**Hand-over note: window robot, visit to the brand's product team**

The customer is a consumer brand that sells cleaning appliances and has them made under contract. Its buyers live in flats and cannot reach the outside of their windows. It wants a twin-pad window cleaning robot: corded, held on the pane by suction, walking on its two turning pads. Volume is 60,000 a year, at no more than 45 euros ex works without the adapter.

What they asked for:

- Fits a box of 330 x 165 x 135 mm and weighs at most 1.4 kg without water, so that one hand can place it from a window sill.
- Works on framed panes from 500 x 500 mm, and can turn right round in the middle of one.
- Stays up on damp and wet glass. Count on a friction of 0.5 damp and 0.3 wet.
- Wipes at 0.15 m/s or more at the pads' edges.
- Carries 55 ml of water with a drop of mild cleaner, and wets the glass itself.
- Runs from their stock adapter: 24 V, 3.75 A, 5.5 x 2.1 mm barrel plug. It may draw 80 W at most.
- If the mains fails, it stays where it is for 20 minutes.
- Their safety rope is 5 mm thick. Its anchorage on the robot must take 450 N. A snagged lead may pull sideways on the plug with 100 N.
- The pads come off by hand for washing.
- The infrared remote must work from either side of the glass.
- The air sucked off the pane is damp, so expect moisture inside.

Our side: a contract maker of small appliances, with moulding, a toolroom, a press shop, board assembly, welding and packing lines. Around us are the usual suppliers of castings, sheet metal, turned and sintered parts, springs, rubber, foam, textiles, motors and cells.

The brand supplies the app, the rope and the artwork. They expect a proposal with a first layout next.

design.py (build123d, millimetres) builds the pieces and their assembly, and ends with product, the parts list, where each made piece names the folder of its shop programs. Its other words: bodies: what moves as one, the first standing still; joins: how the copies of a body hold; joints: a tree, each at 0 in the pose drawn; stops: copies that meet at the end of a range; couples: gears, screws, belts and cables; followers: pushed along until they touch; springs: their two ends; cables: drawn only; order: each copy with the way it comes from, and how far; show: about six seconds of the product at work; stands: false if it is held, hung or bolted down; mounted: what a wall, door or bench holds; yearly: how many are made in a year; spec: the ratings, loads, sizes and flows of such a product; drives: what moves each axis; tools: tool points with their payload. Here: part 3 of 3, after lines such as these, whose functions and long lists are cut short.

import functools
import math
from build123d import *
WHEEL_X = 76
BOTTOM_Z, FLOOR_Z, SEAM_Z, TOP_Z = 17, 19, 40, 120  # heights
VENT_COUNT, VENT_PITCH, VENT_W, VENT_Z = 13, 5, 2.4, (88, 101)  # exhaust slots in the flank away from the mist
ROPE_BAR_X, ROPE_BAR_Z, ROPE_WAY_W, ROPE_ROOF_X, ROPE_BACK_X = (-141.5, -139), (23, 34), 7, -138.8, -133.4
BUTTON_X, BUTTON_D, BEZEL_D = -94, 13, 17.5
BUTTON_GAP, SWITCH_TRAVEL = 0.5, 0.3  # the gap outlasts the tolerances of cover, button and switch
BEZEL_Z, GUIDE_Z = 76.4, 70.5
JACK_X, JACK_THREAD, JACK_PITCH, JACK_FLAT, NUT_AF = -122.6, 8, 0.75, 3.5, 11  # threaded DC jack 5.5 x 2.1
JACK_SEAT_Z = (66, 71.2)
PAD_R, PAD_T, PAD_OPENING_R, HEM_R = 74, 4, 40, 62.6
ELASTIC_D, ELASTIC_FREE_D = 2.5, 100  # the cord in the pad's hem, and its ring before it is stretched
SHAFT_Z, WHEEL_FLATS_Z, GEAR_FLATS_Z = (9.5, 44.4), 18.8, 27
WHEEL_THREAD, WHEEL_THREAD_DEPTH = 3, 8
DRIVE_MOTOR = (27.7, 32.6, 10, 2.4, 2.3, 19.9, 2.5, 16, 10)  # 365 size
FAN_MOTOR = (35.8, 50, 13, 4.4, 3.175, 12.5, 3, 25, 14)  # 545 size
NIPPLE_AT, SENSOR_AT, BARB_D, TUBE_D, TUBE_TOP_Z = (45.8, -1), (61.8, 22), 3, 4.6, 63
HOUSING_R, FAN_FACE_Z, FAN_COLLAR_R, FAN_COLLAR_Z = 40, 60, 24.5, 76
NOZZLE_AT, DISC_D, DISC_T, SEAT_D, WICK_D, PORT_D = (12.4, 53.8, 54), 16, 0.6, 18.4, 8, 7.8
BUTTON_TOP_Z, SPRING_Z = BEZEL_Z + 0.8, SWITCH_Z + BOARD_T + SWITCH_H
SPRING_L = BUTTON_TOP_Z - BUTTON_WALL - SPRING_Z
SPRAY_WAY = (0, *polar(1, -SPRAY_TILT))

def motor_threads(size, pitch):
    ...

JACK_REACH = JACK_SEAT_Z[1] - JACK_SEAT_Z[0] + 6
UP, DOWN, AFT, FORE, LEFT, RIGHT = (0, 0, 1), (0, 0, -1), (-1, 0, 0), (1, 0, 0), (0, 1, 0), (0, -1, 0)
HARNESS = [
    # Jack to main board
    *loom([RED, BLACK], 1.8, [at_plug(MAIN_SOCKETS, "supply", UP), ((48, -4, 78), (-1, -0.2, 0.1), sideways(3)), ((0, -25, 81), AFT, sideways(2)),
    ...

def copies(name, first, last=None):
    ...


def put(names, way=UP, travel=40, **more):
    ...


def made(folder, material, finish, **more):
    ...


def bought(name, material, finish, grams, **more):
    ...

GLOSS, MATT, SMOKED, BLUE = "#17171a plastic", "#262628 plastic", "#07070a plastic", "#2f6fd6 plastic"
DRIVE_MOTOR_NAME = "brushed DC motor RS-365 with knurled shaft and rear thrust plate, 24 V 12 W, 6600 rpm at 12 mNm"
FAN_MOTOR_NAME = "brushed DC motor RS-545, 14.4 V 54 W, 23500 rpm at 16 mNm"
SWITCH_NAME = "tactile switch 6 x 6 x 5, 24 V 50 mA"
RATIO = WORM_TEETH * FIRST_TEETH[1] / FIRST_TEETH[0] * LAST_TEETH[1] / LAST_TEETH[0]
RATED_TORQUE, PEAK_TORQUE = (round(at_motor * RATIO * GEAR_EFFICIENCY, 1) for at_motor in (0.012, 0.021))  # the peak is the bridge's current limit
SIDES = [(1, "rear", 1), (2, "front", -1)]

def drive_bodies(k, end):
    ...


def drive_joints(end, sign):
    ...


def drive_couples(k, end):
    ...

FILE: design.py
def drive_joins(k):
    pairs = [("Worm", "Drive rotor", "press"), ("Lower bearing inner", "Output shaft", "press"), ("Upper bearing inner", "Output shaft", "press"),
             ("Tail bush", "Gear lid", "press"),
             ("Wheel screw", "Output shaft", "glue"),  # a dry locking patch on the thread, which leaves ABS sound
             ("Wheel seal", "Wheel", "press"), ("Cloth ring", "Wheel", "snap"), ("Hem elastic", "Pad", "sew"),
             ("Pad", "Cloth ring", "snap")]  # the hem draws in behind the rim
    locked = [[name, f"Drive motor-{k}", "glue"] for name in copies("Drive motor screw", 2 * k - 1, 2 * k)]  # thread locker
    return [[f"{a}-{k}", f"{b}-{k}", how] for a, b, how in pairs] + locked + [[f"Grommet-{k}", "Chassis-1", "press"]]


def drive_steps(k, end, sign):
    """One gearbox, built aside and screwed into the chassis with its plugged lead and grommet. Both bearings are pressed on by their inner rings,
    with the shaft on an anvil, and slide into case and lid; so the lid lifts off again."""
    outward, inward = (0, sign, 0), (0, -sign, 0)
    bearing = lambda which: [f"{which} bearing outer-{k}", f"{which} bearing inner-{k}"]
    return [{"group": f"{end} motor", "steps": [{"put": [f"Drive motor-{k}", f"Drive rotor-{k}"]}, put(f"Worm-{k}", inward, 20)]},
            {"group": f"{end} lid", "steps": [{"put": [f"Gear lid-{k}"]}, put(f"Thrust disc-{k}", outward, 25), put(f"Tail bush-{k}", outward, 25), put(f"@{end} motor", outward, 30),
                                              put(copies("Drive motor screw", 2 * k - 1, 2 * k), inward, 10)]},
            {"group": f"{end} shaft", "steps": [{"put": [f"Output shaft-{k}"]}, put(f"Shaft clip-{k}", (-sign, 0, 0), 15), put(bearing("Lower"), DOWN, 20)]},
            {"group": f"{end} drive", "steps": [{"put": [f"Gear case-{k}"]}, put(f"@{end} shaft"), put(copies("Gear pin", 2 * k - 1, 2 * k), UP, 20),
                                                put(f"Idler gear-{k}", UP, 20), put(f"Worm wheel-{k}", UP, 20), put(f"Output gear-{k}", UP, 20), put(bearing("Upper"), UP, 10),
                                                put(f"@{end} lid", UP, 25), put(copies("Gear lid screw", 2 * k - 1, 2 * k), UP, 10)]},
            put(f"@{end} drive", UP, 65), put(copies("Drive screw", 3 * k - 2, 3 * k), UP, 20), put(f"Grommet-{k}", UP, 35)]


def wheel_steps(k, end):
    return [{"group": f"{end} wheel", "steps": [{"put": [f"Wheel-{k}"]}, put(f"Wheel seal-{k}", UP, 10)]}, put(f"@{end} wheel", DOWN, 20), put(f"Wheel washer-{k}", DOWN, 10), put(f"Wheel screw-{k}", DOWN, 15),
            {"group": f"{end} pad", "steps": [{"put": [f"Pad-{k}"]}, {"put": [f"Hem elastic-{k}"], "in_place": "threaded"}, put(f"Cloth ring-{k}", UP, 20)]}, put(f"@{end} pad", DOWN, 20)]


MAIN_PLUGS = ["Supply plug-1", "Fan plug-1", *copies("Lead plug", 1, 3), "Link plug-1", "Battery plug-1"]
SIDE_PLUGS = ["Lead plug-4", "Link plug-2"]
PIPES = [f"{colour} light pipe-1" for colour in ("Blue", "Red", "Orange")]


def mates(plugs):
    return [name.replace("plug", "socket") for name in plugs]


def fitted(steps):
    """Every copy that the steps put in."""
    return [name for step in steps for name in (fitted(step["steps"]) if "group" in step else step["put"]) if not name.startswith("@")]


MOVING = {**drive_bodies(1, "rear"), **drive_bodies(2, "front"), "fan": ["Fan rotor-1", "Impeller hub-1", "Impeller-1", "Impeller shroud-1"], "button": ["Button-1"], "plunger": ["Switch plunger-1"]}
ORDER = [
    {"put": ["Rope bar-1"]}, put("Chassis-1", UP, 10), put("Lower window-1", UP, 55), *drive_steps(*SIDES[0]), *drive_steps(*SIDES[1]),
    {"group": "duct cover", "steps": [{"put": ["Duct cover-1"]}, put("Duct gasket-1", DOWN, 10)]},
    put("@duct cover"), put(copies("Duct screw", 1, 6), UP, 15),
    {"group": "impeller", "steps": [{"put": ["Impeller hub-1"]}, put("Impeller-1", UP, 10), put("Impeller shroud-1", DOWN, 10)]},
    {"group": "fan", "steps": [{"put": ["Fan housing-1"]}, put(["Fan motor-1", "Fan rotor-1"]), put(copies("Fan motor washer", 1, 2), DOWN, 20),
                               put(copies("Fan motor screw", 1, 2), DOWN, 20), put("@impeller", DOWN, 20), {"put": ["Cable tie-1"], "in_place": "tied"}]},
    put("@fan"), put(copies("Fan housing screw", 1, 4), UP, 20),
    {"group": "atomiser", "steps": [{"put": ["Atomiser-1"]}, put("Atomiser seat-1", SPRAY_WAY, 10)]},
    {"group": "nozzle", "steps": [{"put": ["Nozzle-1"]}, put("@atomiser", [-v for v in SPRAY_WAY], 15)]},
    {"group": "tank", "steps": [{"put": ["Tank-1"]}, put("Feed felt-1", UP, 50), put("Tank lid-1", UP, 10), put("Wick-1", LEFT, 25),
                                put("@nozzle", LEFT, 20), put(copies("Nozzle screw", 1, 2), LEFT, 15)]},
    put("@tank", UP, 60), put(copies("Tank screw", 1, 2), UP, 15),
    {"group": "main board", "steps": [{"put": ["Main board-1"]}, put([*mates(MAIN_PLUGS), "Pressure sensor-1"], UP, 10)]},
    {"group": "side board", "steps": [{"put": ["Side board-1"]}, put(mates(SIDE_PLUGS), UP, 10)]},
    put("@main board"), put("@side board"), put(copies("Board screw", 1, 6), UP, 15), put("Pressure tube-1", UP, 25),
    put("Battery tape-1", UP, 50), put("Battery-1", UP, 50), put(MAIN_PLUGS + SIDE_PLUGS, UP, 15),
    {"group": "panel", "steps": [{"put": ["Light panel-1"]}, put("Receiver window-1", DOWN, 10), put(PIPES, DOWN, 15)]},
    {"group": "switch board", "steps": [{"put": ["Switch board-1"]}, put(["Power switch-1", "Switch plunger-1"], UP, 10)]},
    {"group": "cover", "steps": [{"put": ["Top cover-1"]}, put("@panel", UP, 50), put("Cap ring-1", UP, 15), put("Centre cap-1", UP, 10), put("DC jack-1", DOWN), put("Jack nut-1", UP, 15),
                                 put("Button-1", DOWN), put("Button spring-1", DOWN), put("@switch board", DOWN), put(copies("Board screw", 7, 8), DOWN, 15)]},
    put("@cover", UP, 80), put(copies("Cover screw", 1, 6), DOWN, 55),
    *wheel_steps(1, "rear"), *wheel_steps(2, "front"), put("Filler plug-1", UP, 10),
]

product = {
    "name": "Twin-pad window cleaning robot",
    "yearly": 60000,
    "pieces": {
        "Chassis": made("chassis", "ABS", MATT),
        "Rope bar": made("rope_bar", "stainless steel 304", "stainless steel"),
        "Top cover": made("top_cover", "ABS", GLOSS),
        "Cap ring": made("cap_ring", "ABS", GLOSS),
        "Centre cap": made("centre_cap", "ABS", SMOKED),
        "Light panel": made("light_panel", "PC", SMOKED),
        "Receiver window": made("receiver_window", "PC", "#2a2a30 plastic"),
        "Blue light pipe": made("light_pipe", "PC", "#6a55ff plastic"),
        "Red light pipe": made("light_pipe", "PC", "#f02828 plastic"),
        "Orange light pipe": made("light_pipe", "PC", "#ffa030 plastic"),
        "Lower window": made("lower_window", "PC", SMOKED),
        "Button": made("button", "ABS", "#e8e8ea plastic"),
        "Button spring": made("button_spring", "stainless steel 304", "stainless steel"),
        "Duct gasket": made("duct_gasket", "foam", "dark grey foam"),
        "Duct cover": made("duct_cover", "ABS", MATT),
        "Grommet": made("grommet", "silicone", "black rubber"),
        "Fan housing": made("fan_housing", "PA6-GF30", MATT),
        "Impeller hub": made("impeller_hub", "brass C360", "brass"),
        "Impeller": made("impeller", "PA6-GF30", "#d8d2bc plastic"),
        "Impeller shroud": made("impeller_shroud", "PA6-GF30", "#d8d2bc plastic"),
        "Gear case": made("gear_case", "PA6-GF30", "#4a4a4c plastic"),
        "Gear lid": made("gear_lid", "PA6-GF30", "#4a4a4c plastic"),
        "Worm": made("worm", "brass C360", "brass"),
        "Worm wheel": made("worm_wheel", "acetal (POM)", "white plastic"),
        "Idler gear": made("idler_gear", "sintered steel", "steel"),
        "Output gear": made("output_gear", "sintered steel", "steel"),
        "Output shaft": made("output_shaft", "stainless steel 303", "stainless steel",
                             threads=[{"male": False, "d": WHEEL_THREAD, "pitch": 0.5, "from": [0, 0, SHAFT_Z[0]], "to": [0, 0, SHAFT_Z[0] + WHEEL_THREAD_DEPTH]}]),
        "Wheel": made("wheel", "ABS", MATT),
        "Wheel seal": made("wheel_seal", "silicone", "grey rubber"),
        "Cloth ring": made("cloth_ring", "ABS", MATT),
        "Pad": made("pad", "fabric", "#cfcdca fabric"),
        "Tank": made("tank", "PC", BLUE),
        "Tank lid": made("tank_lid", "PC", BLUE),
        "Filler plug": made("filler_plug", "silicone", "black rubber"),
        "Atomiser seat": made("atomiser_seat", "silicone", "white rubber"),
        "Feed felt": made("feed_felt", "felt", "white felt"),
        "Nozzle": made("nozzle", "PC", BLUE),
        "Main board": made("main_board", "FR4", "green plastic"),
        "Side board": made("side_board", "FR4", "green plastic"),
        "Switch board": made("switch_board", "FR4", "green plastic"),
        "Battery tape": made("battery_tape", "foam", "white foam"),
        "Fan motor": bought(FAN_MOTOR_NAME, "steel", "zinc steel", 156, threads=motor_threads(FAN_MOTOR, 0.5)),
        "Fan rotor": bought(FAN_MOTOR_NAME, "steel", "steel", 4),
        "Drive motor": bought(DRIVE_MOTOR_NAME, "steel", "zinc steel", 50, threads=motor_threads(DRIVE_MOTOR, 0.45)),
        "Drive rotor": bought(DRIVE_MOTOR_NAME, "steel", "steel", 1.8),
        "Lower bearing outer": {"bought": "BEARING 688"},
        "Lower bearing inner": {"bought": "BEARING 688"},
        "Upper bearing outer": {"bought": "BEARING 686"},
        "Upper bearing inner": {"bought": "BEARING 686"},
        "Gear pin": {"bought": "ISO2338 3x20"},
        "Shaft clip": {"bought": "DIN6799 6"},
        "Tail bush": bought("oil-filled sintered bronze bush 2.3 x 5 x 2.5", "sintered bronze", "bronze", 0.3),
        "Thrust disc": bought("hardened steel thrust disc 4.9 x 0.3", "spring steel", "steel", 0.05),
        "Hem elastic": bought(f"elastic cord {ELASTIC_D} mm, ring of {ELASTIC_FREE_D} mm", "rubber", "black rubber", 1.5),
        "Fan motor screw": {"bought": "ISO7380 M3x6"},
        "Fan motor washer": {"bought": "ISO7089 M3"},
        "Drive motor screw": {"bought": "ISO7045 M2.5x6"},
        "Wheel screw": {"bought": "ISO7380 M3x8", "material": "stainless steel 304"},
        "Wheel washer": {"bought": "ISO7089 M3", "material": "stainless steel 304"},
        **{name: {"bought": "TAPPING 2.9x13"} for name in ("Drive screw", "Fan housing screw")},
        **{name: {"bought": "TAPPING 2.9x9.5"} for name in ("Duct screw", "Tank screw", "Cover screw")},
        **{name: {"bought": "TAPPING 2.2x6.5"} for name in ("Gear lid screw", "Board screw")},
        "Nozzle screw": {"bought": "TAPPING 2.2x6.5", "material": "stainless steel 304"},
        "DC jack": bought("threaded DC power jack 5.5 x 2.1, 30 V 5 A", "brass", "nickel", 5, threads=[{"male": True, "d": JACK_THREAD, "pitch": JACK_PITCH, "from": [0, 0, 0], "to": [0, 0, JACK_REACH]}]),
        "Jack nut": bought("panel nut M8 x 0.75, 11 across flats", "brass", "nickel", 1.2, threads=[{"male": False, "d": JACK_THREAD, "pitch": JACK_PITCH, "from": [0, 0, 0], "to": [0, 0, 2.6]}]),
        "Power switch": bought(SWITCH_NAME, "PA6", "black plastic", 0.2),
        "Switch plunger": bought(SWITCH_NAME, "PA6", "black plastic", 0.05),
        "Pressure sensor": bought("pressure sensor XGZP6859D, 3.3 V, 0 to -10 kPa", "PPS", "black plastic", 0.4),
        "Pressure tube": bought("silicone tube 3 x 4.6", "silicone", "white rubber", 0.6, tube=TUBE_D),
        "Atomiser": bought("piezo mesh atomiser disc 16 mm, 108 kHz 1.5 W", "stainless steel 316", "stainless steel", 0.8),
        "Wick": bought("felt wick 8 mm", "felt", "white felt", 0.2),
        "Battery": bought("lithium-ion battery pack 4S 14500, 14.8 V 600 mAh, with protection and thermistor", "PVC", "#1560d0 plastic", 80),
        "Cable tie": bought("cable tie 2.5 x 140", "PA6", "white plastic", 0.4),
        **{name: bought("JST VH header 2-way, 10 A", "PA6", "white plastic", 0.6) for name in ("Supply socket", "Fan socket")},
        **{name: bought("JST VH housing 2-way, 10 A", "PA6", "white plastic", 0.7) for name in ("Supply plug", "Fan plug")},
        "Battery socket": bought("JST XH header 3-way, 3 A", "PA6", "white plastic", 0.3),
        "Battery plug": bought("JST XH housing 3-way, 3 A", "PA6", "white plastic", 0.3),
        "Lead socket": bought("JST XH header 2-way, 3 A", "PA6", "white plastic", 0.2),
        "Lead plug": bought("JST XH housing 2-way, 3 A", "PA6", "white plastic", 0.2),
        "Link socket": bought("JST XH header 5-way, 3 A", "PA6", "white plastic", 0.5),
        "Link plug": bought("JST XH housing 5-way, 3 A", "PA6", "white plastic", 0.5),
    },
    "bodies": {**MOVING, "body": [name for name in fitted(ORDER) if not any(name in body for body in MOVING.values())]},
    "joins": [
        *drive_joins(1), *drive_joins(2),
        ["Chassis-1", "Rope bar-1", "overmould"],
        ["Impeller hub-1", "Fan rotor-1", "press"], ["Impeller-1", "Impeller hub-1", "overmould"], ["Impeller shroud-1", "Impeller-1", "weld"],  # all welds are ultrasonic
        ["Cable tie-1", "Fan motor-1", "tie"],
        *[[name, "Fan motor-1", "glue"] for name in copies("Fan motor screw", 1, 2)], ["Jack nut-1", "DC jack-1", "glue"],  # a thread locker made for plastics
        ["Duct gasket-1", "Duct cover-1", "glue"], ["Battery tape-1", "Chassis-1", "glue"], ["Battery-1", "Battery tape-1", "glue"], ["Lower window-1", "Chassis-1", "glue"],
        ["Cap ring-1", "Top cover-1", "snap"], ["Centre cap-1", "Cap ring-1", "glue"], ["Light panel-1", "Top cover-1", "glue"], ["Receiver window-1", "Light panel-1", "glue"],
        *[[name, "Light panel-1", "glue"] for name in PIPES],
        ["Tank lid-1", "Tank-1", "weld"], ["Atomiser seat-1", "Nozzle-1", "press"], ["Filler plug-1", "Tank lid-1", "press"],
        ["Wick-1", "Tank-1", "press"], ["Feed felt-1", "Wick-1", "press"],
        *[[name, "Main board-1", "solder"] for name in [*mates(MAIN_PLUGS), "Pressure sensor-1"]], *[[name, "Side board-1", "solder"] for name in mates(SIDE_PLUGS)],
        ["Power switch-1", "Switch board-1", "solder"], *[[a, b, "press"] for a, b in zip(MAIN_PLUGS + SIDE_PLUGS, mates(MAIN_PLUGS + SIDE_PLUGS))],
        ["Pressure tube-1", "Duct cover-1", "press"], ["Pressure tube-1", "Pressure sensor-1", "press"],
    ],
    "joints": [
        *drive_joints("rear", 1), *drive_joints("front", -1),
        {"name": "fan", "type": "hinge", "on": "body", "moves": "fan", "at": [0, 0, FAN_FACE_Z], "axis": list(UP)},
        {"name": "button", "type": "slide", "on": "body", "moves": "button", "at": [BUTTON_X, 0, GUIDE_Z], "axis": list(DOWN), "range": [0, BUTTON_GAP + SWITCH_TRAVEL]},
        {"name": "plunger", "type": "slide", "on": "body", "moves": "plunger", "at": [BUTTON_X, 0, SPRING_Z], "axis": list(DOWN), "range": [0, SWITCH_TRAVEL]},
    ],
    "stops": [{"joint": "button", "at": 0, "between": ["Button-1", "Top cover-1"]}, {"joint": "plunger", "at": SWITCH_TRAVEL, "between": ["Switch plunger-1", "Power switch-1"]}],
    "followers": [{"joint": "plunger", "between": ["Switch plunger-1", "Button-1"], "toward": -1}],
    "springs": [{"copy": "Button spring-1", "from": ["body", [BUTTON_X, 0, SPRING_Z]], "to": ["button", [BUTTON_X, 0, SPRING_Z + SPRING_L]]}],
    "couples": [*drive_couples(1, "rear"), *drive_couples(2, "front")],
    "drives": [
        *[{"joint": f"{end} wheel", "by": [f"Drive motor-{k}", f"Drive rotor-{k}"], "rated": RATED_TORQUE, "peak": PEAK_TORQUE, "speed": round(6600 * 6 / RATIO), "brake": False} for k, end, _ in SIDES],
        {"joint": "fan", "by": ["Fan motor-1", "Fan rotor-1"], "rated": 0.016, "peak": 0.02, "speed": 23500 * 6, "brake": False},
    ],
    "tools": [{"on": "Tank-1", "at": list(NOZZLE_AT), "payload_kg": 0.055}],  # the water
    # Rails: 24 V 3.75 A from the outside adapter, through jack, supply plug and a 5 A fuse. The motor rail takes it, or the battery's 14.8 V (1.4 A, fan only),
    # through two diodes. The battery passes a 3 A fuse and switch Q3, which the button closes and the controller holds; switched off, the pack gives 0.03 mA.
    # Charger U2: 0.29 A, then 16.8 V, with pre-charge and the pack's thermistor. Converter U3: 3.3 V 0.25 A for logic and alarm.
    # Fan motor, 1.7 A at work and 4.6 A at its peak, started softly: MOSFET Q1, fan plug. Rear and front drive, 0.5 A, limited to 0.85 A: bridges U4 and U5, lead plugs 1 and 3.
    # From the adapter at most: fan 1.1 A (its duty is capped while the wheels turn), drives 1.7, charger 0.25, atomiser 0.1, logic 0.05: 3.2 A, 77 W; wheels at rest, 3.1 A.
    # Power switch: Q3 and a controller input, lead plug 2; a short press stops both bridges, a long one the fan as well and lets Q3 open.
    # Atomiser and lower receiver: side board, link plugs, lead plug 4. Pressure, inertial and upper infrared sensors sit on the main board.
    "cables": HARNESS,
    "order": ORDER,
    "stands": False, "mounted": ["Pad-1"],
    "show": [{"move": {"button": BUTTON_GAP + SWITCH_TRAVEL}, "seconds": 0.3}, {"move": {"button": 0, "fan": 500}, "light": True, "seconds": 0.4},
             {"move": {"fan": 3000, "rear wheel": -30, "front wheel": -200}, "seconds": 1.4, "steady": True},
             {"move": {"fan": 8000, "rear wheel": 30, "front wheel": 200}, "seconds": 2.8, "steady": True},
             {"move": {"fan": 10500, "rear wheel": 0, "front wheel": 0}, "seconds": 1.4, "steady": True}],

    "spec": {
        "size": [2 * (WHEEL_X + PAD_R), 2 * PAD_R, TOP_Z],
        "grams": 1100,
        "volts": 24, "watts": 80,
        # The safety rope catches a fall of its whole length; the lead snags on the jack; a drive stalls against the window frame
        "loads": [{"on": "Rope bar-1", "newtons": 450, "way": list(AFT), "at": [ROPE_BAR_X[1], 0, sum(ROPE_BAR_Z) / 2]},
                  {"on": "DC jack-1", "newtons": 100, "way": list(AFT), "at": [JACK_X, 0, JACK_SEAT_Z[0] + JACK_REACH]}, {"joint": "front wheel", "newton_metres": PEAK_TORQUE}],
        # Suction: from under each pad through wheel, chassis, duct and fan to the exhaust slots
        "flows": [{"of": "air", "in": [side * WHEEL_X, 30, PAD_T], "out": [0, -33, sum(VENT_Z) / 2], "bore": 2} for side in (1, -1)],
    },
}
